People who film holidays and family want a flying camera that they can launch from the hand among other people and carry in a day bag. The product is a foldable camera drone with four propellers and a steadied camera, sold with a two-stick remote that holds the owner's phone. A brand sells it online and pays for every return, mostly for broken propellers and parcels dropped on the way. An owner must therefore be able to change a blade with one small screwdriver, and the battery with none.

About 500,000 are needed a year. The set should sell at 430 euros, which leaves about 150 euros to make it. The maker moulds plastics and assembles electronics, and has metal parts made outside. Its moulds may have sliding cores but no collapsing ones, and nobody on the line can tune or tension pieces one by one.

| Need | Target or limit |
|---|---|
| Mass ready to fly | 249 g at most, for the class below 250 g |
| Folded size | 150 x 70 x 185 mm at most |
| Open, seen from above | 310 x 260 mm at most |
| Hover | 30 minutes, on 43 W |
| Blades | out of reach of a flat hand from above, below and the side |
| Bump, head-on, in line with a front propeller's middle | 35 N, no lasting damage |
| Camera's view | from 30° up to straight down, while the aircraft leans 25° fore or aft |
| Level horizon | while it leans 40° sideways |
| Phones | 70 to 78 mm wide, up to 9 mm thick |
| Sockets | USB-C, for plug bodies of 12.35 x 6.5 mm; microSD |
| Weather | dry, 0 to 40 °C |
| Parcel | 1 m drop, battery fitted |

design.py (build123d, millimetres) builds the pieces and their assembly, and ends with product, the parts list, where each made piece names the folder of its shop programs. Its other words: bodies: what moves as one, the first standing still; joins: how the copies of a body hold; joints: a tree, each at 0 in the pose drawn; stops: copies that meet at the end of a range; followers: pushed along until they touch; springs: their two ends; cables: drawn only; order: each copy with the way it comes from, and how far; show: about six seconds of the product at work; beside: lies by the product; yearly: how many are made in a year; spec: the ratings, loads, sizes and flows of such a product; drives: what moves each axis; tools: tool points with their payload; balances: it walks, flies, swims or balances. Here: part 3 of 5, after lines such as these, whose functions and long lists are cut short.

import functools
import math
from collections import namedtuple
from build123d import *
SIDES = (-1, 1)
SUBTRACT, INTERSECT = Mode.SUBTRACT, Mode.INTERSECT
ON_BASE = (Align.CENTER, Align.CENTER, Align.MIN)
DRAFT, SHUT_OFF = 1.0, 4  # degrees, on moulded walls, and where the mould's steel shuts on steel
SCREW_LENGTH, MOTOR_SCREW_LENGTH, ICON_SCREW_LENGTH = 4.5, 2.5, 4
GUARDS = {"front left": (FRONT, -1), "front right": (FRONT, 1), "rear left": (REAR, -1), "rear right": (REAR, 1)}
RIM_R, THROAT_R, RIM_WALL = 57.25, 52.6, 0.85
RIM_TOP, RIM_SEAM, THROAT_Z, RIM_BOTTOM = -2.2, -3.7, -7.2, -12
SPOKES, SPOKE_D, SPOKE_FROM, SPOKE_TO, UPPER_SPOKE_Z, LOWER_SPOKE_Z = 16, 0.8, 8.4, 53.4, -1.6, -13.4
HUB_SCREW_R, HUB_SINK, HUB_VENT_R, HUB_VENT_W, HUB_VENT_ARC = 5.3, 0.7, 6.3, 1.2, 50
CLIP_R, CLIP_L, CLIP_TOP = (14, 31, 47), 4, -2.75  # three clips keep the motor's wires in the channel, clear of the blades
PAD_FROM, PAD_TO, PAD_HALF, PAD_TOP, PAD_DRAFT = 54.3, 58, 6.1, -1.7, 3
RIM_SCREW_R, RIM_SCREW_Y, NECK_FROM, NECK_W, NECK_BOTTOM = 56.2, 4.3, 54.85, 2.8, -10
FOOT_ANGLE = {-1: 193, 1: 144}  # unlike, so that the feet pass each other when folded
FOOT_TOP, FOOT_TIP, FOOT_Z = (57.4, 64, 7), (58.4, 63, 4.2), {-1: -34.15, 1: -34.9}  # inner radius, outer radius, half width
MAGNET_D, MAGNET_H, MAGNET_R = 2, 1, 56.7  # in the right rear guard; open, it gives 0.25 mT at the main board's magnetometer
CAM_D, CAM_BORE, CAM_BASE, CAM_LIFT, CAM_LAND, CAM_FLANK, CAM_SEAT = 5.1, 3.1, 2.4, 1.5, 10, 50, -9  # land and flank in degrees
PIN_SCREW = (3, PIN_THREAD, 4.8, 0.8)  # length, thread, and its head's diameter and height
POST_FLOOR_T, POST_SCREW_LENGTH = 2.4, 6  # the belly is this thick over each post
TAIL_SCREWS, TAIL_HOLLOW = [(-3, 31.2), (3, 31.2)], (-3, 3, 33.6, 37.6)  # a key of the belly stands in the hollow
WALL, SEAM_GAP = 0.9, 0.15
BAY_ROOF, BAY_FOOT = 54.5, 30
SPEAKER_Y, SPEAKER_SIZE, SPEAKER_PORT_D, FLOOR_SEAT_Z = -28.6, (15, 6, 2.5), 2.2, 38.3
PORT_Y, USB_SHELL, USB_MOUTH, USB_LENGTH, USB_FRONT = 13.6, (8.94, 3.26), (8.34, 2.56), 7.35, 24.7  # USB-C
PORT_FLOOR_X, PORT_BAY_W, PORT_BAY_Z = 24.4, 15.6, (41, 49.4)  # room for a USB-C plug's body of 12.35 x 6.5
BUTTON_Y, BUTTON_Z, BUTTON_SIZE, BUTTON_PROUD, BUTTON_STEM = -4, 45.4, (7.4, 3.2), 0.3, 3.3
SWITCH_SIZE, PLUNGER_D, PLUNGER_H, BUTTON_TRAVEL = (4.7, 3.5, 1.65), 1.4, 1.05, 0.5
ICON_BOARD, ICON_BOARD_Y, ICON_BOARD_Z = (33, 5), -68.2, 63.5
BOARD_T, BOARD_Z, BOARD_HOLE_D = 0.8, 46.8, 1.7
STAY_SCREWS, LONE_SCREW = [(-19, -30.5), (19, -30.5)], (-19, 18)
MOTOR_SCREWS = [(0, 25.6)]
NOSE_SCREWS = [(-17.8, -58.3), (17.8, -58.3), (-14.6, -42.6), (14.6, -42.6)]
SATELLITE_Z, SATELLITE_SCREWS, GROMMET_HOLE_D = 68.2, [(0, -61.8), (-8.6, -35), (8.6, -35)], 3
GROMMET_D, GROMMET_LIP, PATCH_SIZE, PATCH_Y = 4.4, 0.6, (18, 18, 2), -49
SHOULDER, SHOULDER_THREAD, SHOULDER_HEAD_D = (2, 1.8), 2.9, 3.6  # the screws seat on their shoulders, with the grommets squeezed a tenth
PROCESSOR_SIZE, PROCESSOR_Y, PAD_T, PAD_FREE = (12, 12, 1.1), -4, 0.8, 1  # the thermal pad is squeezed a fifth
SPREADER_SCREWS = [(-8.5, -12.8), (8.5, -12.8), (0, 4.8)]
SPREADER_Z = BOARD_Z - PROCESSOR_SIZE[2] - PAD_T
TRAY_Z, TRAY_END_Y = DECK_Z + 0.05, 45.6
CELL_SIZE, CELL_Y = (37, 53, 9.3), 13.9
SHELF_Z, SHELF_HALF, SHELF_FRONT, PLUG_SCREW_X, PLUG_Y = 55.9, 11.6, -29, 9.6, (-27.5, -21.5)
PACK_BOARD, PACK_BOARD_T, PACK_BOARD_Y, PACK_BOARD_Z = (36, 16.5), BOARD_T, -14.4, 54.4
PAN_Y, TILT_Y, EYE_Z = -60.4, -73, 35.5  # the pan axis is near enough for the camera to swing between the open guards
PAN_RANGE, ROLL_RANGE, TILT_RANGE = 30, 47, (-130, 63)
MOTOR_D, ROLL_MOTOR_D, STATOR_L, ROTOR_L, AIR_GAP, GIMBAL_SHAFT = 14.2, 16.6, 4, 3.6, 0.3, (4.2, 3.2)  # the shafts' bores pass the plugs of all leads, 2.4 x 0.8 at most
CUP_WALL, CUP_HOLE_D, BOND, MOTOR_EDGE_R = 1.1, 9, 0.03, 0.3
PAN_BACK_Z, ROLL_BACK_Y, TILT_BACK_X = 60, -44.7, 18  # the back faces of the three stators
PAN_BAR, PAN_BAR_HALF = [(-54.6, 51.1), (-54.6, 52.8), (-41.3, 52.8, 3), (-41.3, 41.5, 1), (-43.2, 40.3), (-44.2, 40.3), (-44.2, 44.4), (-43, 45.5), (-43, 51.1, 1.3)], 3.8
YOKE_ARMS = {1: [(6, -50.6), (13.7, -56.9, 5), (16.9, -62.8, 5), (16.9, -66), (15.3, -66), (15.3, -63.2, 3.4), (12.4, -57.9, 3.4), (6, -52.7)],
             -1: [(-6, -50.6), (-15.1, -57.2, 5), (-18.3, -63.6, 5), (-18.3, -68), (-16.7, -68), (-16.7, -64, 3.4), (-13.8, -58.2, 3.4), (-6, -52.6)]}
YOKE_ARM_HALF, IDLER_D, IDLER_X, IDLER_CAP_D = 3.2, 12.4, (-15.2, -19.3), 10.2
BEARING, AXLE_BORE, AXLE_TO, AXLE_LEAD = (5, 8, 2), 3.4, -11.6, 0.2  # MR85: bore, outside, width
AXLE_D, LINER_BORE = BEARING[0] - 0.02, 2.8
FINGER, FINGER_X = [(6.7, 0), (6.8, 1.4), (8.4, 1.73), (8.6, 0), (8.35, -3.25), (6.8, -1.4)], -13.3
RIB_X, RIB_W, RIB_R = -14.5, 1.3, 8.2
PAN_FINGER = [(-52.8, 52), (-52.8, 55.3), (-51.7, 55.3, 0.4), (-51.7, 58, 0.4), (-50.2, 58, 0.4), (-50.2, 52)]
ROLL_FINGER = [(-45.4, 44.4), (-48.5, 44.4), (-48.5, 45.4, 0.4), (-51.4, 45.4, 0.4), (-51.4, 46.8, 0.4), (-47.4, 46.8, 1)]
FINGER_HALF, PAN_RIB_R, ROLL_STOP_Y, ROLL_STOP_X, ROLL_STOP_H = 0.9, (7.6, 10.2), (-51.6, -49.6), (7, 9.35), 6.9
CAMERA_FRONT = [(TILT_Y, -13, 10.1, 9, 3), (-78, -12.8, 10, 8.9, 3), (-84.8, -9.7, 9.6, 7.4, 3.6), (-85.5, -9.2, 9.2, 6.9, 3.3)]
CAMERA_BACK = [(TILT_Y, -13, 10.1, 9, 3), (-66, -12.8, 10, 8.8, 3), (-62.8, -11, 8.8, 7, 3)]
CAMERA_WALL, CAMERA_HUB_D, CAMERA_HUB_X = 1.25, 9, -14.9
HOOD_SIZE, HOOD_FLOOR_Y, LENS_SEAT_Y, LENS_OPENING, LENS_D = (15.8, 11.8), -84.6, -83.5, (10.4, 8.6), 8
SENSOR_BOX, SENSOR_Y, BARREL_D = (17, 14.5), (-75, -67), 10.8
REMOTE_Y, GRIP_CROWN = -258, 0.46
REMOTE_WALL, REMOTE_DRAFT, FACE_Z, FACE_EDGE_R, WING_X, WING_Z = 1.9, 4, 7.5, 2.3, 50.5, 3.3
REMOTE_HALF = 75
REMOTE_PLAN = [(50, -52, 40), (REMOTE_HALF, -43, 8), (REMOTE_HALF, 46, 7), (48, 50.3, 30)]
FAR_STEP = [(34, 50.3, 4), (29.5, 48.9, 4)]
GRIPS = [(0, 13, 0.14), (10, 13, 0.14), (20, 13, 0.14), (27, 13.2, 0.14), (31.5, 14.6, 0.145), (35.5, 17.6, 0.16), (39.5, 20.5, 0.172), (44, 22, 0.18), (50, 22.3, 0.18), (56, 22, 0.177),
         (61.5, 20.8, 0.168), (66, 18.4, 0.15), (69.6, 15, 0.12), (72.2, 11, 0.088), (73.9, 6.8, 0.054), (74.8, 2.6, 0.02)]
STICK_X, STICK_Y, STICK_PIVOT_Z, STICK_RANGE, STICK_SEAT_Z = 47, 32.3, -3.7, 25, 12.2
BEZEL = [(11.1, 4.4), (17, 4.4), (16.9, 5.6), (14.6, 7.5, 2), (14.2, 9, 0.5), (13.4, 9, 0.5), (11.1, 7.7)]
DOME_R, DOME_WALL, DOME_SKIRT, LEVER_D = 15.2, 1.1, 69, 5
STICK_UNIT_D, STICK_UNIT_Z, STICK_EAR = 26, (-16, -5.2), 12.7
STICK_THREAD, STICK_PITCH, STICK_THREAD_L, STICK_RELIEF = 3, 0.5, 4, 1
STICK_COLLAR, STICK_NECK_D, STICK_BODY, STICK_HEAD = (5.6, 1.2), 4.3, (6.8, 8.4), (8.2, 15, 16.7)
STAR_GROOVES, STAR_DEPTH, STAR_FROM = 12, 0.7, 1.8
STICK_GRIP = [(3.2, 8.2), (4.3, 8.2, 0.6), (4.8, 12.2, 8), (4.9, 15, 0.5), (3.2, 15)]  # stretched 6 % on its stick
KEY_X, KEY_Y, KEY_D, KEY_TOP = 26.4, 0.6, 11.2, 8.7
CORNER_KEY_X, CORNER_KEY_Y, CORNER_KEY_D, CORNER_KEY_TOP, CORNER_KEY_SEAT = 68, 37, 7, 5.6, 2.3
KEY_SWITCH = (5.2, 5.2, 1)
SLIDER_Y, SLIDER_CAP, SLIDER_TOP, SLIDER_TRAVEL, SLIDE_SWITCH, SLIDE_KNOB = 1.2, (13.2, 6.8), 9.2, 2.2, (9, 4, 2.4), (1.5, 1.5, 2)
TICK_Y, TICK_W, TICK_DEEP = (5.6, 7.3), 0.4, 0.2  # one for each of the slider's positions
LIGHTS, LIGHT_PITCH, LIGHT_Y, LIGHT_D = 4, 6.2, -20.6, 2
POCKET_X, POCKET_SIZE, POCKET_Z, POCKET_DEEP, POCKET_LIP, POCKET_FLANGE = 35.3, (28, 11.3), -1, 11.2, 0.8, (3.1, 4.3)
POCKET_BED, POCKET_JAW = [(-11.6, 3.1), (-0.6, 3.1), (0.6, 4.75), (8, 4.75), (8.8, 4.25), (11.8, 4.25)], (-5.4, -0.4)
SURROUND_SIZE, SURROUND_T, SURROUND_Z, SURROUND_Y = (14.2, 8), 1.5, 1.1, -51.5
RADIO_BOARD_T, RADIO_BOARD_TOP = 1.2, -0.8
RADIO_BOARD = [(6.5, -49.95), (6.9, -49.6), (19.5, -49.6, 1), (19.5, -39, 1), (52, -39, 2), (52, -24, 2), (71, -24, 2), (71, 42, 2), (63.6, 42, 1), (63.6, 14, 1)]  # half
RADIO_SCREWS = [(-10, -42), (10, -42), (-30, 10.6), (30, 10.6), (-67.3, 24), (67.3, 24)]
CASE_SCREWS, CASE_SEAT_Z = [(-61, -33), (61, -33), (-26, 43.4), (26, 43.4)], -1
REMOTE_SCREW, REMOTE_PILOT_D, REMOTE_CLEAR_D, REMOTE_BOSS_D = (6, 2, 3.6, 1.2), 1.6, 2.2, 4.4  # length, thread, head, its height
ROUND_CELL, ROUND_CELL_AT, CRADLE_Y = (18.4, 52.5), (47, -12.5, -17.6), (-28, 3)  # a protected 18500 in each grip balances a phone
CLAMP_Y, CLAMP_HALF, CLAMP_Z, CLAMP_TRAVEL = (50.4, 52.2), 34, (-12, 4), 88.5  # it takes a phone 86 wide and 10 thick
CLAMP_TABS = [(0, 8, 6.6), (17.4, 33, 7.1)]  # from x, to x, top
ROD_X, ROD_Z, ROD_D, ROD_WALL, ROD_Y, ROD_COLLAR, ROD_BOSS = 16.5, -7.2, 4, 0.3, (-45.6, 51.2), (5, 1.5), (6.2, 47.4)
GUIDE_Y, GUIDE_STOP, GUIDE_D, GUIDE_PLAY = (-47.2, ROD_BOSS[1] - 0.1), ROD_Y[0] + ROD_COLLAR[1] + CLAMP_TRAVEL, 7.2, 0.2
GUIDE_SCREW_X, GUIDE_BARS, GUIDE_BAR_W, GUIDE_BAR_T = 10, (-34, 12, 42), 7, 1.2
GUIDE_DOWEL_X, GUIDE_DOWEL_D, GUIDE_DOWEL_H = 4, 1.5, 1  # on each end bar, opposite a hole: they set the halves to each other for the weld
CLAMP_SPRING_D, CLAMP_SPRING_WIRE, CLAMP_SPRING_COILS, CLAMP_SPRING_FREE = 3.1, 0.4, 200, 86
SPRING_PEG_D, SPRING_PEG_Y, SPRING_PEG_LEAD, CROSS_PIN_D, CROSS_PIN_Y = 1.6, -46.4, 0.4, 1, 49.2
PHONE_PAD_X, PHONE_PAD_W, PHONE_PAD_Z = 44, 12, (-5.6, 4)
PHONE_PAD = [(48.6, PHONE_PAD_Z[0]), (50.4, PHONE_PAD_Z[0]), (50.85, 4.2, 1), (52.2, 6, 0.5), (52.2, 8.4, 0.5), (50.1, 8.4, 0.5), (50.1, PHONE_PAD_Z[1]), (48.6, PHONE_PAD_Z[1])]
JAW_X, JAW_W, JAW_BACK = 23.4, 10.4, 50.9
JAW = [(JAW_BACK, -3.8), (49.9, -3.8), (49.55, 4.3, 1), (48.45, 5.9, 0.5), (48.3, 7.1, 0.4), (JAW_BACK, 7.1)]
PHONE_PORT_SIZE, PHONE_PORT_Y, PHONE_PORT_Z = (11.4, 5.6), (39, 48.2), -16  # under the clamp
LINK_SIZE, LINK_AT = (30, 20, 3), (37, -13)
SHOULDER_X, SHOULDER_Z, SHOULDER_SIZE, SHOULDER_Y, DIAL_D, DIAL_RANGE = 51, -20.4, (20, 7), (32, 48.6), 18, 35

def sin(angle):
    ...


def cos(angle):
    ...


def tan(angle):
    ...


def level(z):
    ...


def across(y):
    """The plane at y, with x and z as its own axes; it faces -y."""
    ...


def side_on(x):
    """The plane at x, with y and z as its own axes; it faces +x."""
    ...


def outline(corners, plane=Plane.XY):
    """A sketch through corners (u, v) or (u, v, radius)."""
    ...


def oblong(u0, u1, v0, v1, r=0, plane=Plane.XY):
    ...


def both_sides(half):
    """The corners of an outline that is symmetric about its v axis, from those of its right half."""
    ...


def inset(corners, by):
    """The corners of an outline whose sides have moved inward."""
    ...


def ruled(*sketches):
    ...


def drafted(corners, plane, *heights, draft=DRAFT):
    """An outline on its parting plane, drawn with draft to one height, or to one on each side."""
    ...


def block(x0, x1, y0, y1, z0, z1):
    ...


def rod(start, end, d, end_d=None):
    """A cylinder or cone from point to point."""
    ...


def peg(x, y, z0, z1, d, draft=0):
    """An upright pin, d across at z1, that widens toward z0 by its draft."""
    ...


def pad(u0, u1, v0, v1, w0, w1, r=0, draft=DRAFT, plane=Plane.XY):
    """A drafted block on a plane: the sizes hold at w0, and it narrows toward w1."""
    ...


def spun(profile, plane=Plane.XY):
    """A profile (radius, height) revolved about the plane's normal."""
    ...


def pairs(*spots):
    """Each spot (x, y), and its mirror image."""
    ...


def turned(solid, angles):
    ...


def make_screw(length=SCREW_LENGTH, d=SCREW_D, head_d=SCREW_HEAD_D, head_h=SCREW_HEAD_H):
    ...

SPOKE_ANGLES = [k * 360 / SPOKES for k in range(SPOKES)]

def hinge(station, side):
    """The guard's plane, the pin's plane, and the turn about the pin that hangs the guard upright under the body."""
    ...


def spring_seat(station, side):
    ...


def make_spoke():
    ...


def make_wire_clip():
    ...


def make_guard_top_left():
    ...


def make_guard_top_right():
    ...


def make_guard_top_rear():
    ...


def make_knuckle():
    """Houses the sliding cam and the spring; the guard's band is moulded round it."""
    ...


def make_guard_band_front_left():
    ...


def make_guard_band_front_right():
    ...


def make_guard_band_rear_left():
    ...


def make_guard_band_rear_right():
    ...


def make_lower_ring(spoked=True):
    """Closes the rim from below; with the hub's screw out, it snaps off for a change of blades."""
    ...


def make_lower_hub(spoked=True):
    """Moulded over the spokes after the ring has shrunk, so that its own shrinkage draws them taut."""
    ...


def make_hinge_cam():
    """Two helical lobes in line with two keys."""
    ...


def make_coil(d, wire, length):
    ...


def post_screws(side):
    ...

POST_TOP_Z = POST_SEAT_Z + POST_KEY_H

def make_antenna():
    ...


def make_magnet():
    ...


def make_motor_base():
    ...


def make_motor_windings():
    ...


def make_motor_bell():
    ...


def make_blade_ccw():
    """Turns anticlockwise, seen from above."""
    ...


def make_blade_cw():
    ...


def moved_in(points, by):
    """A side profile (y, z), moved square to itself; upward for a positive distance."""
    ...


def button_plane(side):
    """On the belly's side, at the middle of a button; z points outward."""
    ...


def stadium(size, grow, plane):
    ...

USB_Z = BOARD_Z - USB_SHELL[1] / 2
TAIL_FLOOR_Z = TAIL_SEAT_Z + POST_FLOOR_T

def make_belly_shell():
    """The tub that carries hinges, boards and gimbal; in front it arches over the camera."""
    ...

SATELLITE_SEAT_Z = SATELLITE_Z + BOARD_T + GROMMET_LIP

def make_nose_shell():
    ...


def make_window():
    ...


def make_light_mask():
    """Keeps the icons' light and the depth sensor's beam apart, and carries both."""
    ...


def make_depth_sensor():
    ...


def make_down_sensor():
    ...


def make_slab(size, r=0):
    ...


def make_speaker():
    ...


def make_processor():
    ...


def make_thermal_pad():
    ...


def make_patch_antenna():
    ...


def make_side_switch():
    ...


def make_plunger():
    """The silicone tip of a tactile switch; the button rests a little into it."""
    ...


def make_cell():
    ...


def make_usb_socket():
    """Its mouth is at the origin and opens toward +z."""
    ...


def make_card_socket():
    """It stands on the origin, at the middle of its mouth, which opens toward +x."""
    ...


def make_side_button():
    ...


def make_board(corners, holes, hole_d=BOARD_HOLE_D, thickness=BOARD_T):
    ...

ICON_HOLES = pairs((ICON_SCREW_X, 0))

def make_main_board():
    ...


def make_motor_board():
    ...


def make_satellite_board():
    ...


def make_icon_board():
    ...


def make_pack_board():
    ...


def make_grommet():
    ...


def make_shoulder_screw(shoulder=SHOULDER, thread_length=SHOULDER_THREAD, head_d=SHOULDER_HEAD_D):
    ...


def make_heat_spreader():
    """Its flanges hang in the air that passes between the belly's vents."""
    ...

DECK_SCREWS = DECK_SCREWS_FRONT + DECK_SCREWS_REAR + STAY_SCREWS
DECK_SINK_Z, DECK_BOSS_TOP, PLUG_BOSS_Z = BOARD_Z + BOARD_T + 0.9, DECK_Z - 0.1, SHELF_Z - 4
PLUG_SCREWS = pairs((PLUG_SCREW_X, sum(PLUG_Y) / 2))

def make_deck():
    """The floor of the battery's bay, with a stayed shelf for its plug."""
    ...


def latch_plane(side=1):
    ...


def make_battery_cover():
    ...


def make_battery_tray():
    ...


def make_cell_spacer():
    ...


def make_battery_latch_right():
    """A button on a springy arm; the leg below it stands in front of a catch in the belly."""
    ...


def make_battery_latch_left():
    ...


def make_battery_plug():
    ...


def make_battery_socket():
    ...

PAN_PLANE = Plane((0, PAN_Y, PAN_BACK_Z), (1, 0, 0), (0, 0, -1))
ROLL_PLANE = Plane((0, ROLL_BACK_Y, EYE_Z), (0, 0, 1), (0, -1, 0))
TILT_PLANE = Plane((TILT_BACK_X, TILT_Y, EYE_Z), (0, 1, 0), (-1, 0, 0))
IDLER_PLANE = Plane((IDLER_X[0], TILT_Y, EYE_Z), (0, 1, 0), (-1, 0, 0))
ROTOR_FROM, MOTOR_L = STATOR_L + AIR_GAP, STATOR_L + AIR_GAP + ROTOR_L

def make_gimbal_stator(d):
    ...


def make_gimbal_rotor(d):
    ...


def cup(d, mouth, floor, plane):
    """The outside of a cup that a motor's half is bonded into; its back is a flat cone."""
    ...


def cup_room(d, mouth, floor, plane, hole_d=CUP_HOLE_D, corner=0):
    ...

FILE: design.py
def pan_arm_rooms():
    return [cup_room(MOTOR_D, ROTOR_FROM + 0.2, MOTOR_L, PAN_PLANE), cup_room(ROLL_MOTOR_D, STATOR_L, 0, ROLL_PLANE)]


def make_pan_arm():
    with BuildPart() as arm:
        add([cup(MOTOR_D, ROTOR_FROM + 0.2, MOTOR_L, PAN_PLANE), cup(ROLL_MOTOR_D, STATOR_L, 0, ROLL_PLANE), drafted(PAN_BAR, side_on(0), -PAN_BAR_HALF, PAN_BAR_HALF, draft=2.5)])
        add([drafted(finger, side_on(0), -FINGER_HALF, FINGER_HALF, draft=5) for finger in (PAN_FINGER, ROLL_FINGER)])
        add(pan_arm_rooms(), mode=SUBTRACT)
    return arm.part


IDLER_L = IDLER_X[0] - IDLER_X[1]


def idler_recess():
    """Behind the cap, with a notch that lets the video wires out along the arm."""
    recess = spun([(0, BEARING[2] + 0.1), (IDLER_CAP_D / 2 - 0.9, BEARING[2] + 0.1), (IDLER_CAP_D / 2 - 0.8, IDLER_L - WALL), (IDLER_CAP_D / 2, IDLER_L - WALL), (IDLER_CAP_D / 2 + 0.05, IDLER_L + 0.1), (0, IDLER_L + 0.1)], IDLER_PLANE)
    return recess.fuse(pad(2, IDLER_D / 2 + 1, -0.8, 0.8, IDLER_L + 0.1, BEARING[2] + 0.6, draft=3, plane=IDLER_PLANE))


def yoke_rooms():
    r = MOTOR_D / 2 + BOND
    ring = spun([(0, -0.1), (r + 0.25, -0.1), (r + 0.04, 0.4), (r, STATOR_L + 0.3), (0, STATOR_L + 0.3)], TILT_PLANE)
    return [cup_room(ROLL_MOTOR_D, ROTOR_FROM + 0.2, MOTOR_L, ROLL_PLANE), ring, idler_recess()]


def roll_stop(side):
    """It rises from the parting, on the cup; its slanted top lies on the pan arm's finger at the end of the range."""
    flank = Plane((0, 0, EYE_Z), z_dir=(side * cos(ROLL_RANGE), 0, -sin(ROLL_RANGE))).offset(FINGER_HALF)
    return pad(*(side * x for x in ROLL_STOP_X), *ROLL_STOP_Y, EYE_Z, EYE_Z + ROLL_STOP_H, draft=2.5).split(flank)


def make_yoke(bearing_seat=BEARING[1] + BOND):
    r = MOTOR_D / 2 + CUP_WALL + BOND
    with BuildPart() as yoke:
        add([cup(ROLL_MOTOR_D, ROTOR_FROM + 0.2, MOTOR_L, ROLL_PLANE), *(drafted(YOKE_ARMS[side], level(EYE_Z), -YOKE_ARM_HALF, YOKE_ARM_HALF, draft=2.5) for side in SIDES)])
        add(spun([(0, 0), (r - CUP_WALL, 0), (r, 0.15, 0.5), (r, STATOR_L - 0.1), (0, STATOR_L + 0.25)], TILT_PLANE))
        add(spun([(0, -0.25), (IDLER_D / 2, 0.15, 0.5), (IDLER_D / 2, IDLER_L - 0.4, 0.8), (IDLER_CAP_D / 2, IDLER_L), (0, IDLER_L)], IDLER_PLANE))
        extrude(outline([(TILT_Y + y, EYE_Z + z) for y, z in FINGER], side_on(FINGER_X)), FINGER_X - YOKE_ARMS[-1][4][0] + 0.3, dir=(-1, 0, 0))
        add([roll_stop(side) for side in SIDES])
        add([*yoke_rooms(), peg(0, 0, -1, IDLER_L, bearing_seat).moved(IDLER_PLANE.location)], mode=SUBTRACT)
    return yoke.part


def make_idler_cap():
    with BuildPart() as cap:
        Cylinder(IDLER_CAP_D / 2 - 0.03, WALL + 0.1, align=ON_BASE)
        fillet(cap.edges().group_by(Axis.Z)[-1], 0.25)
    return cap.part


def make_tube(d, bore, length, lead=0):
    with BuildPart() as tube:
        Cylinder(d / 2, length, align=ON_BASE)
        if lead:
            chamfer(tube.edges().filter_by(GeomType.CIRCLE), lead)
        Hole(bore / 2)
    return tube.part


def make_bearing_inner():
    return make_tube(BEARING[0] + 1.2, BEARING[0], BEARING[2])


def make_bearing_outer():
    return make_tube(BEARING[1], BEARING[0] + 1.24, BEARING[2])


AXLE_L = AXLE_TO - IDLER_X[0] + BEARING[2] + 0.1


def make_idler_axle():
    return make_tube(AXLE_D, AXLE_BORE, AXLE_L, AXLE_LEAD)


def make_axle_liner():
    """Keeps the video wires off the metal."""
    return make_tube(AXLE_BORE - BOND, LINER_BORE, AXLE_L + 0.4)


def camera_form(rows, wall=0, end=None):
    """One half of the camera's case, or the room in it as far as y = end."""
    way = math.copysign(1, rows[-1][0] - TILT_Y)
    if wall:
        rows = [(TILT_Y - way * 0.1, *rows[0][1:]), rows[1], (end, *(a + (b - a) * (end - rows[1][0]) / (rows[2][0] - rows[1][0]) for a, b in zip(rows[1][1:], rows[2][1:])))]
    return ruled(*(oblong(x0 + wall, x1 - wall, EYE_Z - h + wall, EYE_Z + h - wall, r - wall, across(y)) for y, x0, x1, h, r in rows))


def camera_seats():
    """For the tilt motor's rotor and for the idler's axle; outside the case their ends lean from the seam, for the mould shuts on them."""
    r = MOTOR_D / 2 + BOND
    rotor = spun([(0, ROTOR_FROM - 1), (r, ROTOR_FROM - 1), (r, MOTOR_L), (2, MOTOR_L + 0.15), (2, MOTOR_L + 2), (0, MOTOR_L + 2)], TILT_PLANE)
    axle = rod((CAMERA_HUB_X - 1, TILT_Y, EYE_Z), (AXLE_TO + 1, TILT_Y, EYE_Z), BEARING[0] + 2 * BOND)
    left, right = CAMERA_HUB_X - 0.3, TILT_BACK_X - ROTOR_FROM + 0.6
    ends = drafted([(left, EYE_Z - 10), (right, EYE_Z - 10), (right, EYE_Z + 10), (left, EYE_Z + 10)], across(TILT_Y), -10, 10, draft=SHUT_OFF)
    return [rotor & ends, axle & ends]


def tilt_rib(front):
    """It runs back to the seam, so that it leaves the mould; one of its faces lies on the finger at the end of the range."""
    angle, flank = (TILT_RANGE[0], FINGER[:-3:-1]) if front else (TILT_RANGE[1], FINGER[1:3])
    (y0, z0), (y1, z1) = ((y * cos(angle) - z * sin(angle), y * sin(angle) + z * cos(angle)) for y, z in flank)
    corners = [(0, z0), (y1, z1), (y1, z1 + RIB_W), (0, z0 + RIB_W)] if front else [(0, z0 - 2), (y0, z0), (y1, z1), (0, RIB_R)]
    return Solid.extrude(outline([(TILT_Y + y, EYE_Z + z) for y, z in corners], side_on(RIB_X)), (3, 0, 0))


def make_camera_half(rows, end):
    r = MOTOR_D / 2 + CUP_WALL + BOND
    with BuildPart() as room:
        add(camera_form(rows, CAMERA_WALL, end))
        fillet(room.faces().sort_by_distance((0, end, EYE_Z))[0].edges(), CAMERA_WALL / 2)
    with BuildPart() as case:
        add(spun([(0, ROTOR_FROM - 0.3), (r, ROTOR_FROM + 0.3), (r, MOTOR_L + 1.6), (0, MOTOR_L + 1.6)], TILT_PLANE))
        add(spun([(0, IDLER_X[0] - CAMERA_HUB_X - 0.1), (CAMERA_HUB_D / 2, IDLER_X[0] - CAMERA_HUB_X - 0.5, 0.5), (CAMERA_HUB_D / 2 + 1.6, -3), (0, -3)], IDLER_PLANE))
        split(bisect_by=across(TILT_Y), keep=Keep.TOP if end < TILT_Y else Keep.BOTTOM)
        add([camera_form(rows), tilt_rib(end < TILT_Y)])
        add([room.part, *camera_seats()], mode=SUBTRACT)
    return case.part


def lens_hood():
    w, h = HOOD_SIZE
    return pad(-w / 2, w / 2, EYE_Z - h / 2, EYE_Z + h / 2, 0.1 - CAMERA_FRONT[-1][0], -HOOD_FLOOR_Y, 2.8, 18, Plane.XZ)


def make_camera_front():
    with BuildPart() as case:
        add(make_camera_half(CAMERA_FRONT, LENS_SEAT_Y))
        add(lens_hood(), mode=SUBTRACT)
        extrude(oblong(-LENS_OPENING[0] / 2, LENS_OPENING[0] / 2, EYE_Z - LENS_OPENING[1] / 2, EYE_Z + LENS_OPENING[1] / 2, 3.2, across(LENS_SEAT_Y + 0.1)), 3, mode=SUBTRACT)
    return case.part


def make_camera_back():
    return make_camera_half(CAMERA_BACK, CAMERA_BACK[-1][0] - CAMERA_WALL)


def make_camera_module():
    w, h = SENSOR_BOX
    with BuildPart() as module:
        extrude(oblong(-w / 2, w / 2, EYE_Z - h / 2, EYE_Z + h / 2, 1.5, across(SENSOR_Y[1])), SENSOR_Y[1] - SENSOR_Y[0])
        add(rod((0, SENSOR_Y[0], EYE_Z), (0, LENS_SEAT_Y, EYE_Z), BARREL_D))
        add(rod((0, LENS_SEAT_Y + 1, EYE_Z), (0, LENS_SEAT_Y - 1, EYE_Z), LENS_D), mode=SUBTRACT)
    return module.part


def make_front_lens():
    with BuildPart() as lens:
        revolve(outline([(0, -1), (LENS_D / 2, -1), (LENS_D / 2, 0.1), (LENS_D / 2 - 0.7, 0.1), (LENS_D / 2 - 1.2, -0.3), (LENS_D / 2 - 1.5, -0.3), (1.5, 0.6, 3), (0, 0.6)], Plane.XZ), Axis.Z)
    return lens.part


# ---------------------------------------------------------------- remote

@functools.cache
def face_skin(wall=0):
    plan = inset(both_sides(REMOTE_PLAN + FAR_STEP), wall)
    fall = (FACE_Z - WING_Z) / (REMOTE_HALF - WING_X)
    with BuildPart() as skin:
        loft([outline(inset(plan, z * tan(REMOTE_DRAFT)), level(z)) for z in (-wall, FACE_Z + 1)], ruled=True)
        extrude(outline(both_sides([(80, -3), (80, FACE_Z - wall - fall * (80 - WING_X)), (WING_X, FACE_Z - wall, 12)]), across(0)), 60, both=True, mode=INTERSECT)
        top = [edge for face in skin.faces() if face.normal_at().Z > 0.9 for edge in face.edges()]
        fillet([edge for edge in top if top.count(edge) == 1], FACE_EDGE_R - wall * 0.9)
    return skin.part.solid()


@functools.cache
def back_skin(wall=0):
    """Lofted from side to side: a shallow middle between two grips, all deeper toward the far edge."""
    plan, sections = outline(inset(both_sides(REMOTE_PLAN), wall)), []
    middle = [(x, -(near + 52 * slope)) for x, near, slope in GRIPS]
    for (x, z), (x_in, z_in), (_, _, slope) in zip(middle, moved_in(middle, wall), GRIPS):
        x_in = min(x_in, REMOTE_HALF - wall - 0.2)
        span = (plan & Edge.make_line((x_in, -60), (x_in, 60))).bounding_box()
        depths = [-z_in + slope * y for y in (span.min.Y, span.max.Y)]
        radii = [max(min(0.62 * (-z + slope * y), 14) - wall, 0.3) for y in (span.min.Y, span.max.Y)]
        lean = tan(REMOTE_DRAFT)
        sections.append((x_in, [(span.min.Y - wall * lean, wall), (span.min.Y + depths[0] * lean, -depths[0], radii[0]), (span.max.Y - depths[1] * lean, -depths[1], radii[1]), (span.max.Y + wall * lean, wall)]))
    with BuildPart() as skin:
        loft([outline(corners, side_on(-x)) for x, corners in sections[:0:-1]] + [outline(corners, side_on(x)) for x, corners in sections])
        step = [(FAR_STEP[0][0] + 4.5, 2 * FAR_STEP[0][1] - FAR_STEP[1][1]), FAR_STEP[1], (-FAR_STEP[1][0], *FAR_STEP[1][1:]), (-FAR_STEP[0][0] - 4.5, 2 * FAR_STEP[0][1] - FAR_STEP[1][1])]
        loft([outline([(x, y - wall + z * tan(REMOTE_DRAFT), *r) for x, y, *r in step] + [(step[-1][0], 70), (step[0][0], 70)], level(z)) for z in (3, -45)], ruled=True, mode=SUBTRACT)
    return skin.part.solid()


def remote_pose():
    _, near, slope = max(GRIPS, key=lambda row: row[1])
    tip = math.degrees(math.atan(slope))
    return Pos(0, REMOTE_Y, (near + 52 * slope) * cos(tip) + GRIP_CROWN) * Rot(tip, 0, 0)


STICKS = pairs((STICK_X, STICK_Y))
STICK_SCREWS = [(x - side * k * STICK_EAR, y + k * STICK_EAR) for side, (x, y) in zip(SIDES, STICKS) for k in (1, -1)]
KEYS, CORNER_KEYS = pairs((KEY_X, KEY_Y)), pairs((CORNER_KEY_X, CORNER_KEY_Y))
LIGHT_SPOTS = [((k - (LIGHTS - 1) / 2) * LIGHT_PITCH, LIGHT_Y) for k in range(LIGHTS)]
UNDER_FACE = FACE_Z - REMOTE_WALL


def centred(size, x, z, r, y, grow=0):
    return oblong(x - size[0] / 2 - grow, x + size[0] / 2 + grow, z - size[1] / 2 - grow, z + size[1] / 2 + grow, r, across(y))


def seam_notches():
    """Cut in both shells, across their seam: for the stick pockets, the charging socket and the phone's pads."""
    cuts = [Solid.extrude(centred(POCKET_SIZE, side * POCKET_X, POCKET_Z, 1.4, -54), (0, 6.2, 0)) for side in SIDES]
    cuts.append(Solid.extrude(centred(SURROUND_SIZE, 0, SURROUND_Z, 1.5, -54, 0.12), (0, 4.6, 0)))
    return cuts + [block(x - PHONE_PAD_W / 2, x + PHONE_PAD_W / 2, 47.5, 54, *PHONE_PAD_Z) for x in (-PHONE_PAD_X, PHONE_PAD_X)]


def tube_notches():
    """In the back's far wall, for the clamp's guide; tongues of the face close them."""
    half = GUIDE_D / 2 + 0.1
    return [Solid.extrude(outline([(x - half - 0.2, 3), (x - half, z - half, 2.5), (x + half, z - half, 2.5), (x + half + 0.2, 3)], across(45.5)), (0, 5, 0)) for x, z in pairs((ROD_X, ROD_Z))]


def face_openings():
    cuts = [peg(x, y, 0, 11, d + 0.3) for spots, d in ((KEYS, KEY_D), (CORNER_KEYS, CORNER_KEY_D)) for x, y in spots]
    cuts += [peg(x, y, 0, 11, 2 * BEZEL[0][0]) for x, y in STICKS] + [peg(x, y, 0, 11, LIGHT_D + 0.2) for x, y in LIGHT_SPOTS]
    slot = stadium((SLIDER_CAP[0] + 2 * SLIDER_TRAVEL, SLIDER_CAP[1]), 0.15, Plane((0, SLIDER_Y, 0)))
    return [*cuts, Solid.extrude(slot, (0, 0, 11))]


def dome_room(x, y):
    return rod((x, y, 3), (x, y, 7.1), 2 * BEZEL[0][0] + 7.9, 2 * BEZEL[0][0] + 0.1)


def make_remote_face():
    posts = [*((spot, RADIO_BOARD_TOP) for spot in RADIO_SCREWS), *((spot, CASE_SEAT_Z) for spot in CASE_SCREWS), *((spot, STICK_UNIT_Z[1]) for spot in STICK_SCREWS)]
    with BuildPart() as room:
        add([face_skin(REMOTE_WALL), *(dome_room(x, y) for x, y in STICKS)])
        add([peg(x, y, 8, CORNER_KEY_SEAT, CORNER_KEY_D + 2.6) for x, y in CORNER_KEYS], mode=SUBTRACT)
        add([peg(x, y, 0, CORNER_KEY_SEAT, CORNER_KEY_D + 1.9, DRAFT) for x, y in CORNER_KEYS])
    with BuildPart() as face:
        add([face_skin(), *(spun(BEZEL, Plane((x, y, 0))) for x, y in STICKS)])
        add(room.part, mode=SUBTRACT)
        add([peg(x, y, min(UNDER_FACE + 0.3, UNDER_FACE + 0.9 - (abs(x) - WING_X) * 0.17), z, REMOTE_BOSS_D, 0.6) for (x, y), z in posts])
        half = GUIDE_D / 2 + 0.1
        add([pad(x - half, x + half, y - REMOTE_WALL + 0.05, y - 0.05, 0.1, ROD_Z + half, draft=3) for x, y in pairs((ROD_X, FAR_STEP[1][1]))])
        add([*face_openings(), *seam_notches()], mode=SUBTRACT)
        add([block(x - TICK_W / 2, x + TICK_W / 2, *TICK_Y, FACE_Z - TICK_DEEP, FACE_Z + 1) for x in (-SLIDER_TRAVEL, 0, SLIDER_TRAVEL)], mode=SUBTRACT)
        add([peg(x, y, z - 1, z + (4.3 if z > -2 else 5), REMOTE_PILOT_D - 0.04, 0.6) for (x, y), z in posts], mode=SUBTRACT)
    return face.part


def case_screw_wells():
    return [peg(x, y, -45, CASE_SEAT_Z - 2.2, REMOTE_SCREW[2] + 0.4, 0.6) for x, y in CASE_SCREWS]


def far_windows():
    """For the dial, the shutter key and the phone's socket."""
    windows = [*(centred(SHOULDER_SIZE, side * SHOULDER_X, SHOULDER_Z, 1.5, 43, 0.05) for side in SIDES), centred(PHONE_PORT_SIZE, 0, PHONE_PORT_Z, 1.5, 43, 0.05)]
    return [Solid.extrude(window, (0, 40, 0)) for window in windows]


GUIDE_SCREWS = pairs(*((GUIDE_SCREW_X, y) for y in GUIDE_BARS[::2]))
ROUND_CELLS = [Pos(side * ROUND_CELL_AT[0], *ROUND_CELL_AT[1:]) * Rot(90 - math.degrees(math.atan(GRIPS[7][2])), 0, 0) for side in SIDES]


def make_remote_back():
    (cell_x, cell_y, cell_z), seat = ROUND_CELL_AT, ROD_Z - GUIDE_BAR_T
    with BuildPart() as room:
        add(back_skin(REMOTE_WALL))
        add([peg(x, y, -45, 3, REMOTE_SCREW[2] + 3.2, 0.6) for x, y in CASE_SCREWS], mode=SUBTRACT)
        add([peg(x, y, -30, seat, REMOTE_BOSS_D, 0.6) for x, y in GUIDE_SCREWS], mode=SUBTRACT)
        for side, at in zip(SIDES, ROUND_CELLS):
            cradles = [pad(side * cell_x - 10, side * cell_x + 10, y - 0.9, y + 0.9, -35, cell_z - 4 - (y - cell_y) * GRIPS[7][2], draft=0.6) for y in CRADLE_Y]
            add([cradle.cut(peg(0, 0, -40, 40, ROUND_CELL[0]).moved(at)) for cradle in cradles], mode=SUBTRACT)
    with BuildPart() as back:
        add(back_skin())
        add(room.part, mode=SUBTRACT)
        add([*seam_notches(), *tube_notches(), *far_windows(), *case_screw_wells()], mode=SUBTRACT)
        add([peg(x, y, seat + 1, seat - (4.6 if y < 0 else 12), REMOTE_PILOT_D - 0.04, 0.6) for x, y in GUIDE_SCREWS], mode=SUBTRACT)
        add([cut for x, y in CASE_SCREWS for cut in (peg(x, y, 1, CASE_SEAT_Z, REMOTE_SCREW[2] + 3.4), peg(x, y, 1, -6, REMOTE_CLEAR_D))], mode=SUBTRACT)
    return back.part


def make_stick_unit():
    low, high = STICK_UNIT_Z
    with BuildPart() as unit:
        add(peg(0, 0, low, high, STICK_UNIT_D))
        with BuildSketch(level(high)):
            SlotCenterToCenter(2 * STICK_EAR * math.sqrt(2), REMOTE_BOSS_D + 0.4, rotation=45)
        extrude(amount=-1.6)
        with Locations((0, 0, STICK_PIVOT_Z)):
            Sphere(LEVER_D - 0.48, mode=SUBTRACT)
        with Locations((STICK_EAR, STICK_EAR), (-STICK_EAR, -STICK_EAR)):
            Hole(REMOTE_CLEAR_D / 2)
    return unit.part


def make_stick_lever():
    with BuildPart() as lever:
        with Locations((0, 0, STICK_PIVOT_Z)):
            Sphere(LEVER_D - 0.5)
        add(peg(0, 0, STICK_PIVOT_Z, STICK_SEAT_Z, LEVER_D))
        add(peg(0, 0, STICK_SEAT_Z, STICK_SEAT_Z - STICK_THREAD_L - 1, STICK_THREAD), mode=SUBTRACT)
    return lever.part


def make_stick_dome():
    """About the stick's pivot."""
    with BuildPart() as dome:
        with BuildSketch(Plane.XZ):
            Circle(DOME_R)
            Circle(DOME_R - DOME_WALL, mode=SUBTRACT)
            Polygon((0, DOME_R * cos(DOME_SKIRT)), (20, DOME_R * cos(DOME_SKIRT)), (20, 20), (0, 20), align=None, mode=INTERSECT)
        revolve(axis=Axis.Z)
        add(peg(0, 0, DOME_R - 3, STICK_SEAT_Z - STICK_PIVOT_Z - 0.1, LEVER_D + 2))
        Hole(LEVER_D / 2 + BOND, 30)
    return dome.part


def stick_profile():
    """Radius and height of the stick end, from the tip of its thread up."""
    (collar_d, collar_h), (body_d, body_z), (head_d, head_z, top) = STICK_COLLAR, STICK_BODY, STICK_HEAD
    thread, neck = STICK_THREAD / 2, STICK_NECK_D / 2
    return [(thread - 0.35, -STICK_THREAD_L), (thread, 0.35 - STICK_THREAD_L), (thread, -STICK_RELIEF), (thread - 0.35, -STICK_RELIEF), (thread - 0.35, 0), (collar_d / 2, 0), (collar_d / 2, collar_h - 0.5), (neck, collar_h + 0.45),
            (neck, body_z - 0.4), (body_d / 2, body_z + 0.85), (body_d / 2, head_z), (head_d / 2, head_z), (head_d / 2, top - 0.3), (head_d / 2 - 0.3, top)]


def make_stick_end():
    top = STICK_HEAD[2]
    with BuildPart() as end:
        revolve(outline([(0, -STICK_THREAD_L), *stick_profile(), (0, top)], Plane.XZ), Axis.Z)
        vee = Solid.extrude(outline([(0, top - STAR_DEPTH), (STAR_DEPTH + 0.1, top + 0.1), (-STAR_DEPTH - 0.1, top + 0.1)], side_on(STAR_FROM)), (4, 0, 0))
        point = Solid.make_cone(0, STAR_DEPTH + 0.1, STAR_DEPTH + 0.1, Plane((STAR_FROM, 0, top - STAR_DEPTH), (0, 1, 0), (0, 0, 1)), 180)
        for groove in turned(vee.fuse(point), range(0, 360, 360 // STAR_GROOVES)):
            add(groove, mode=SUBTRACT)
    return end.part


def make_stick_grip():
    with BuildPart() as grip:
        revolve(outline(STICK_GRIP, Plane.XZ), Axis.Z)
    return grip.part


SWITCH_TOP = RADIO_BOARD_TOP + KEY_SWITCH[2] + 2 * BUTTON_TRAVEL


def make_key():
    r, flange = KEY_D / 2, UNDER_FACE - 0.05
    with BuildPart() as key:
        revolve(outline([(0, KEY_TOP), (r - 0.03, KEY_TOP - 0.25, 0.5), (r, flange), (r + 1, flange), (r + 1, flange - 1), (r - 1.1, flange - 1), (r - 1.15, KEY_TOP - 1.5), (1.2, KEY_TOP - 1.5), (1.1, SWITCH_TOP), (0, SWITCH_TOP)], Plane.XZ), Axis.Z)
    return key.part


def make_corner_key():
    r, flange = CORNER_KEY_D / 2, CORNER_KEY_SEAT - 0.05
    with BuildPart() as key:
        revolve(outline([(0, CORNER_KEY_TOP), (r - 0.05, CORNER_KEY_TOP - 0.15, 0.5), (r, flange), (r + 0.8, flange), (r + 0.8, SWITCH_TOP + 0.1), (r - 1.1, SWITCH_TOP + 0.1), (r - 1.15, CORNER_KEY_TOP - 1.4), (1.05, CORNER_KEY_TOP - 1.4), (1, SWITCH_TOP), (0, SWITCH_TOP)], Plane.XZ), Axis.Z)
    return key.part


def make_key_switch():
    return make_slab(KEY_SWITCH, 0.5)


def make_slide_switch():
    return make_slab(SLIDE_SWITCH)


def make_slide_knob():
    return make_slab(SLIDE_KNOB)


KNOB_Z = RADIO_BOARD_TOP + SLIDE_SWITCH[2]


def make_mode_slider():
    flange = UNDER_FACE - 0.05
    with BuildPart() as slider:
        loft([stadium(SLIDER_CAP, 0, level(flange)), stadium(SLIDER_CAP, -0.06, level(SLIDER_TOP - 0.3))], ruled=True)
        extrude(oblong(-11.6, 11.6, -4.7, 4.7, 1.5, level(flange)), -1)
        loft([stadium(SLIDER_CAP, -1.1, level(flange - 1)), stadium(SLIDER_CAP, -1.2, level(SLIDER_TOP - 1.5))], ruled=True, mode=SUBTRACT)
        add(peg(0, 0, SLIDER_TOP - 1, KNOB_Z + 0.2, 4, 0.6))
        half, floor = SLIDE_KNOB[0] / 2, KNOB_Z + SLIDE_KNOB[2]
        add(pad(-half - 0.15, half + 0.15, -half - 0.15, half + 0.15, KNOB_Z, floor), mode=SUBTRACT)
        add([peg(side * (half + 0.2), 0, floor + 0.1, KNOB_Z + 0.6, 0.6, DRAFT) for side in SIDES])  # crush ribs
        add([pad(x - 0.4, x + 0.4, -2.3, 2.3, SLIDER_TOP - 0.4, SLIDER_TOP, draft=12) for x in (k * 1.3 for k in range(-3, 4))])
    return slider.part


def make_light_guide():
    with BuildPart() as guide:
        extrude(oblong(-11.6, 11.6, LIGHT_Y - 2, LIGHT_Y + 2, 1, level(UNDER_FACE)), -1.1)
        add([pin for x, y in LIGHT_SPOTS for pin in (peg(x, y, UNDER_FACE - 0.1, FACE_Z, LIGHT_D), peg(x, y, UNDER_FACE - 1, RADIO_BOARD_TOP + 1.5, LIGHT_D, DRAFT))])
    return guide.part


def make_stick_pocket():
    """A stick end clips into it for travel. Its mouth is at the origin and opens toward -y."""
    bed = [(x, side * z, 0.3) for side in SIDES for x, z in POCKET_BED[::-side]]
    flange_from, flange_to = POCKET_FLANGE
    with BuildPart() as pocket:
        loft([centred(POCKET_SIZE, 0, 0, 1.4, 0, -0.05), centred(POCKET_SIZE, 0, 0, 1.4, flange_from)], ruled=True)
        extrude(centred(POCKET_SIZE, 0, 0, 1.4 + POCKET_LIP, flange_to, POCKET_LIP), flange_to - flange_from)
        loft([centred(POCKET_SIZE, 0, 0, 1.4, flange_to, 0.35), centred(POCKET_SIZE, 0, 0, 1.4, POCKET_DEEP, 0.2)], ruled=True)
        loft([outline(bed, across(0)), outline(inset(bed, 0.06), across(POCKET_DEEP - 1.1))], ruled=True, mode=SUBTRACT)
        for side in SIDES:
            add(pad(*POCKET_JAW, side * STICK_NECK_D * 0.45, side * 3.6, 1 - POCKET_DEEP, -2.5, 0.6, 1.5, Plane.XZ))
    return pocket.part


RADIO_USB_Z = RADIO_BOARD_TOP + USB_SHELL[1] / 2


def surround_opening():
    return Solid.extrude(stadium(USB_SHELL, 0.02, Plane((0, SURROUND_Y, RADIO_USB_Z), (1, 0, 0), (0, 1, 0))), (0, SURROUND_T + 0.5, 0))


def make_socket_surround():
    with BuildPart() as surround:
        extrude(centred(SURROUND_SIZE, 0, SURROUND_Z, 1.5, SURROUND_Y), -SURROUND_T)
        add(surround_opening(), mode=SUBTRACT)
    return surround.part


def make_radio_board():
    return make_board(both_sides(RADIO_BOARD), RADIO_SCREWS, REMOTE_CLEAR_D, RADIO_BOARD_T)


def make_link_module():
    return make_slab(LINK_SIZE, 0.5)

def make_round_cell():
    with BuildPart() as cell:
        Cylinder(ROUND_CELL[0] / 2, ROUND_CELL[1])
        fillet(cell.edges().filter_by(GeomType.CIRCLE), 0.5)
    return cell.part


def jaw_seats():
    return [block(x - JAW_W / 2, x + JAW_W / 2, CLAMP_Y[0] - 0.1, JAW_BACK, JAW[0][1], 9) for x in (-JAW_X, JAW_X)]


def make_phone_clamp():
    """The bar that draws out of the far edge, with its three tabs and the seats of its two jaws."""
    low, high = CLAMP_Z
    skyline = [corner for x0, x1, top in CLAMP_TABS for corner in ((x0, high), (x0 + 0.5, top, 0.5), (x1 - 0.8, top, 0.8), (x1, high))][2:]
    with BuildPart() as clamp:
        extrude(outline(both_sides([*skyline, (CLAMP_HALF, high - 2, 2), (CLAMP_HALF, low, 3)]), across(CLAMP_Y[1])), CLAMP_Y[1] - CLAMP_Y[0])
        add([pad(x - 0.8, x + 0.8, low + 1, ROD_Z + 1, -CLAMP_Y[0] - 0.1, -FAR_STEP[1][1] + 0.4, 0.5, plane=Plane.XZ) for x in (-GUIDE_SCREW_X, GUIDE_SCREW_X)])  # they rest on the case
        add([rod((x, CLAMP_Y[0], z), (x, ROD_BOSS[1], z), ROD_BOSS[0], ROD_BOSS[0] - 0.2) for x, z in pairs((ROD_X, ROD_Z))])
        add([*jaw_seats(), *(rod((x, ROD_Y[1], z), (x, ROD_BOSS[1], z), ROD_D + 0.1, ROD_D + 0.18) for x, z in pairs((ROD_X, ROD_Z)))], mode=SUBTRACT)
    return clamp.part


def make_clamp_jaw():
    with BuildPart() as jaw:
        extrude(outline(JAW, side_on(0)), JAW_W / 2, both=True)
    return jaw.part


def guide_troughs():
    """In the guide's own sizes: for the collars as far as their stop, and for the tubes beyond it."""
    return [rod((x, GUIDE_Y[0] - 1, 0), (x, end, 0), d + GUIDE_PLAY) for x in (-ROD_X, ROD_X) for end, d in ((GUIDE_STOP, ROD_COLLAR[0]), (GUIDE_Y[1] + 1, ROD_D))]


def make_clamp_guide():
    """The lower half, below the tubes' axes; the upper is the same, turned over. Each carries the peg of one spring, and a notch that bears the tip of the other's."""
    with BuildPart() as guide:
        add([rod((x, GUIDE_Y[0], 0), (x, GUIDE_Y[1], 0), GUIDE_D) for x in (-ROD_X, ROD_X)])
        split(bisect_by=Plane.XY, keep=Keep.BOTTOM)
        add([pad(-ROD_X, ROD_X, y - GUIDE_BAR_W / 2, y + GUIDE_BAR_W / 2, 0, -GUIDE_BAR_T) for y in GUIDE_BARS])
        add(guide_troughs(), mode=SUBTRACT)
        tip, top = SPRING_PEG_D - 0.1, GUIDE_D / 2 - SPRING_PEG_LEAD
        add([peg(ROD_X, SPRING_PEG_Y, -ROD_COLLAR[0] / 2 - 0.3, top, tip, 0.6), rod((ROD_X, SPRING_PEG_Y, top), (ROD_X, SPRING_PEG_Y, GUIDE_D / 2), tip, tip - 1.5 * SPRING_PEG_LEAD)])
        add(pad(-ROD_X - tip / 2 - 0.06, -ROD_X + tip / 2 + 0.06, GUIDE_Y[0] - 2, SPRING_PEG_Y + tip / 2 + 0.06, 0, -GUIDE_D / 2, tip / 2, 0.6), mode=SUBTRACT)
        with Locations(*GUIDE_SCREWS):
            Hole(REMOTE_CLEAR_D / 2)
        for y in GUIDE_BARS[::2]:
            add(peg(GUIDE_DOWEL_X, y, 0, GUIDE_DOWEL_H, GUIDE_DOWEL_D - 0.14, 3))
            add(peg(-GUIDE_DOWEL_X, y, 0, -GUIDE_BAR_T, GUIDE_DOWEL_D), mode=SUBTRACT)
    return guide.part


CLAMP_SPRING_Y = (SPRING_PEG_Y + SPRING_PEG_D / 2, CROSS_PIN_Y - CROSS_PIN_D / 2)


def make_clamp_tube():
    with BuildPart() as tube:
        add(make_tube(ROD_D, ROD_D - 2 * ROD_WALL, ROD_Y[1] - ROD_Y[0]))
        with Locations(Plane.XZ * Pos(0, CROSS_PIN_Y - ROD_Y[0])):
            Cylinder(CROSS_PIN_D / 2, 2 * ROD_D, mode=SUBTRACT)
    return tube.part


def make_tube_collar():
    return make_tube(ROD_COLLAR[0], ROD_D, ROD_COLLAR[1])


def make_cross_pin():
    with BuildPart() as pin:
        Cylinder(CROSS_PIN_D / 2, ROD_D)
        chamfer(pin.edges().filter_by(GeomType.CIRCLE), 0.15)
    return pin.part


def make_clamp_spring():
    return make_coil(CLAMP_SPRING_D, CLAMP_SPRING_WIRE, CLAMP_SPRING_Y[1] - CLAMP_SPRING_Y[0])


def make_phone_pad():
    with BuildPart() as cushion:
        extrude(outline(PHONE_PAD, side_on(0)), PHONE_PAD_W / 2, both=True)
    return cushion.part


def make_phone_socket():
    with BuildPart() as socket:
        extrude(centred(PHONE_PORT_SIZE, 0, 0, 1.5, PHONE_PORT_Y[1]), PHONE_PORT_Y[1] - PHONE_PORT_Y[0])
        extrude(stadium(USB_MOUTH, 0, across(PHONE_PORT_Y[1])), 6.2, mode=SUBTRACT)
        add(block(-3.35, 3.35, PHONE_PORT_Y[1] - 6.3, PHONE_PORT_Y[1] - 1.7, -0.35, 0.35))
    return socket.part


DIAL_Y = SHOULDER_Y[1] + 3 - DIAL_D / 2


def make_dial_frame():
    with BuildPart() as frame:
        extrude(centred(SHOULDER_SIZE, 0, 0, 1.5, SHOULDER_Y[1]), SHOULDER_Y[1] - SHOULDER_Y[0])
        add(peg(0, DIAL_Y, -2.3, 2.3, DIAL_D + 0.2), mode=SUBTRACT)
    return frame.part


def make_dial_wheel():
    with BuildPart() as wheel:
        with BuildSketch():
            Circle(DIAL_D / 2)
            with PolarLocations(DIAL_D / 2, 30):
                Circle(0.45, mode=SUBTRACT)
        extrude(amount=2.28, both=True)
    return wheel.part


def make_shutter_key():
    with BuildPart() as key:
        extrude(centred(SHOULDER_SIZE, 0, 0, 1.5, SHOULDER_Y[1]), 9)
        add(pad(-8.5, 8.5, -2.5, 2.5, -SHOULDER_Y[1], -SHOULDER_Y[1] - 2.4, 1.5, 6, Plane.XZ))
    return key.part


# ---------------------------------------------------------------- places

HINGES = [hinge(*guard) for guard in GUARDS.values()]
GUARD_AT = [h.guard.location for h in HINGES]
HANDS = (1, -1, -1, 1)  # 1: anticlockwise from above; diagonal rotors turn alike
ROTOR_AT = [at * Rot(0, 0, -side * station.blade) for at, (station, side) in zip(GUARD_AT, GUARDS.values())]
BLADE_AT = [[at * Rot(0, 0, angle) for angle in (0, 180)] for at in ROTOR_AT]
FIXED_CAM_AT = [h.pin.location * Pos(0, 0, CAM_SEAT) * Rot(0, 0, h.fold / 2) for h in HINGES]
SPRING_AT = [h.pin.location * Pos(0, 0, spring_seat(*guard)) for h, guard in zip(HINGES, GUARDS.values())]
FLIP = Rot(180, 0, 0)
ANTENNA_LEAN = {side: math.degrees(math.atan((FOOT_TOP[1] - FOOT_TIP[1]) / (RIM_SEAM - FOOT_Z[side] - 1))) for side in SIDES}
ANTENNA_AT = [at * Rot(0, 0, FOOT_ANGLE[side]) * Pos(FOOT_TOP[1] - RIM_WALL, 0, RIM_SEAM) * Rot(0, ANTENNA_LEAN[side], 0) * Pos(0, 0, -3) for at, side in zip(GUARD_AT, SIDES)]
ICON_AT = Plane((0, ICON_BOARD_Y + BOARD_T, ICON_BOARD_Z), (1, 0, 0), (0, -1, 0)).location
PACK_AT = Plane((0, PACK_BOARD_Y, PACK_BOARD_Z + PACK_BOARD[1] / 2), (1, 0, 0), (0, -1, 0)).location
SIDE_SWITCH_X = button_plane(1).from_local_coords((0, 0, -BUTTON_STEM)).X - 0.2 - 2 * BUTTON_TRAVEL - SWITCH_SIZE[1] / 2
REMOTE = remote_pose()
ALONG_Y = Rot(-90, 0, 0)

if __name__ == "__main__":
    spoke, screw, short_screw, post_screw, remote_screw = make_spoke(), make_screw(), make_screw(MOTOR_SCREW_LENGTH), make_screw(POST_SCREW_LENGTH), make_screw(*REMOTE_SCREW)
    rear_top, lower_ring, lower_hub, cam, pin_screw = make_guard_top_rear(), make_lower_ring(), make_lower_hub(), make_hinge_cam(), make_screw(*PIN_SCREW)
    motor_base, windings, bell, blade_ccw, blade_cw = make_motor_base(), make_motor_windings(), make_motor_bell(), make_blade_ccw(), make_blade_cw()
    knuckle, stator, rotor, usb = make_knuckle(), make_gimbal_stator(MOTOR_D), make_gimbal_rotor(MOTOR_D), make_usb_socket()
    assembly = Compound(children=[
        make_belly_shell(),  # Belly shell-1
        make_nose_shell(),  # Nose shell-1
        make_deck(),  # Deck-1
        make_window(),  # Window-1
        make_light_mask(),  # Light mask-1
        make_depth_sensor(),  # Depth sensor-1
        make_down_sensor(),  # Downward sensor-1
        Pos(0, SPEAKER_Y, FLOOR_SEAT_Z) * make_speaker(),  # Speaker-1
        *[button_plane(side).location * make_side_button() for side in SIDES],  # Side button
        *[Pos(side * SIDE_SWITCH_X, BUTTON_Y, BOARD_Z) * Rot(180, 0, 90) * make_side_switch() for side in SIDES],  # Side switch
        *[Pos(side * (SIDE_SWITCH_X + SWITCH_SIZE[1] / 2), BUTTON_Y, BOARD_Z - SWITCH_SIZE[2] / 2) * Rot(0, side * 90, 0) * make_plunger() for side in SIDES],  # Side plunger
        Pos(0, 0, BOARD_Z) * make_main_board(),  # Main board-1
        Pos(0, 0, BOARD_Z) * make_motor_board(),  # Motor board-1
        Pos(0, 0, SATELLITE_Z) * make_satellite_board(),  # Satellite board-1
        ICON_AT * make_icon_board(),  # Icon board-1
        Plane((USB_FRONT, PORT_Y, USB_Z), (0, 1, 0), (1, 0, 0)).location * usb,  # USB socket-1
        Pos(PORT_FLOOR_X, PORT_Y, BOARD_Z + BOARD_T) * make_card_socket(),  # Card socket-1
        Pos(0, PROCESSOR_Y, SPREADER_Z + PAD_T) * make_processor(),  # Processor-1
        Pos(0, PROCESSOR_Y, SPREADER_Z) * make_thermal_pad(),  # Thermal pad-1
        Pos(0, 0, SPREADER_Z) * make_heat_spreader(),  # Heat spreader-1
        Pos(0, PATCH_Y, SATELLITE_Z + BOARD_T) * make_patch_antenna(),  # Patch antenna-1
        *[Pos(x, y, SATELLITE_Z - GROMMET_LIP) * make_grommet() for x, y in SATELLITE_SCREWS],  # Grommet
        make_battery_plug(),  # Battery plug-1
        *[Pos(x, y, POST_TOP_Z + POST_FLOOR_T) * post_screw for side in SIDES for x, y in post_screws(side)],  # Post screw
        *[Pos(x, y, TAIL_FLOOR_Z) * post_screw for x, y in TAIL_SCREWS],  # Post screw
        *[Pos(x, y, SPREADER_Z) * screw for x, y in SPREADER_SCREWS],  # Spreader screw
        *[Pos(x, y, BOARD_Z + BOARD_T) * screw for x, y in (LONE_SCREW, *MOTOR_SCREWS)],  # Board screw
        *[Pos(x, y, DECK_SINK_Z) * screw for x, y in DECK_SCREWS],  # Deck screw
        *[Pos(x, y, SHELF_Z + 1) * screw for x, y in PLUG_SCREWS],  # Plug screw
        *[Pos(x, y, BAY_ROOF) * FLIP * screw for x, y in NOSE_SCREWS],  # Nose screw
        *[Pos(x, y, SATELLITE_SEAT_Z - SHOULDER[1]) * FLIP * make_shoulder_screw() for x, y in SATELLITE_SCREWS],  # Satellite screw
        *[ICON_AT * Pos(x, y) * FLIP * make_screw(ICON_SCREW_LENGTH) for x, y in ICON_HOLES],  # Icon screw
        make_battery_tray(),  # Battery tray-1
        make_battery_cover(),  # Battery cover-1
        latch_plane(-1).location * make_battery_latch_left(),  # Battery latch left-1
        latch_plane(1).location * make_battery_latch_right(),  # Battery latch right-1
        *[Pos(0, CELL_Y, TRAY_Z + WALL + k * CELL_SIZE[2]) * make_cell() for k in range(2)],  # Cell
        PACK_AT * make_pack_board(),  # Pack board-1
        make_cell_spacer(),  # Cell spacer-1
        make_battery_socket(),  # Battery socket-1
        GUARD_AT[0] * make_guard_top_left(),  # Guard top left-1
        GUARD_AT[1] * make_guard_top_right(),  # Guard top right-1
        *[at * rear_top for at in GUARD_AT[2:]],  # Guard top rear
        GUARD_AT[0] * make_guard_band_front_left(),  # Guard band front left-1
        GUARD_AT[1] * make_guard_band_front_right(),  # Guard band front right-1
        GUARD_AT[2] * make_guard_band_rear_left(),  # Guard band rear left-1
        GUARD_AT[3] * make_guard_band_rear_right(),  # Guard band rear right-1
        *[at * lower_ring for at in GUARD_AT],  # Lower ring
        *[at * lower_hub for at in GUARD_AT],  # Lower hub
        *[at * Rot(0, 0, angle) * Pos(0, 0, UPPER_SPOKE_Z) * spoke for at in GUARD_AT for angle in SPOKE_ANGLES[1:]],  # Upper spoke
        *[at * Rot(0, 0, angle) * Pos(0, 0, LOWER_SPOKE_Z) * spoke for at in GUARD_AT for angle in SPOKE_ANGLES],  # Lower spoke
        *[at * Pos(RIM_SCREW_R, side * RIM_SCREW_Y, PAD_TOP - HUB_SINK) * screw for at in GUARD_AT for side in SIDES],  # Rim screw
        *[at * Pos(r, 0) * make_wire_clip() for at in GUARD_AT for r in CLIP_R],  # Wire clip
        *[at * make_antenna() for at in ANTENNA_AT],  # Antenna
        GUARD_AT[3] * Pos(MAGNET_R, 0, RIM_SEAM) * make_magnet(),  # Magnet-1
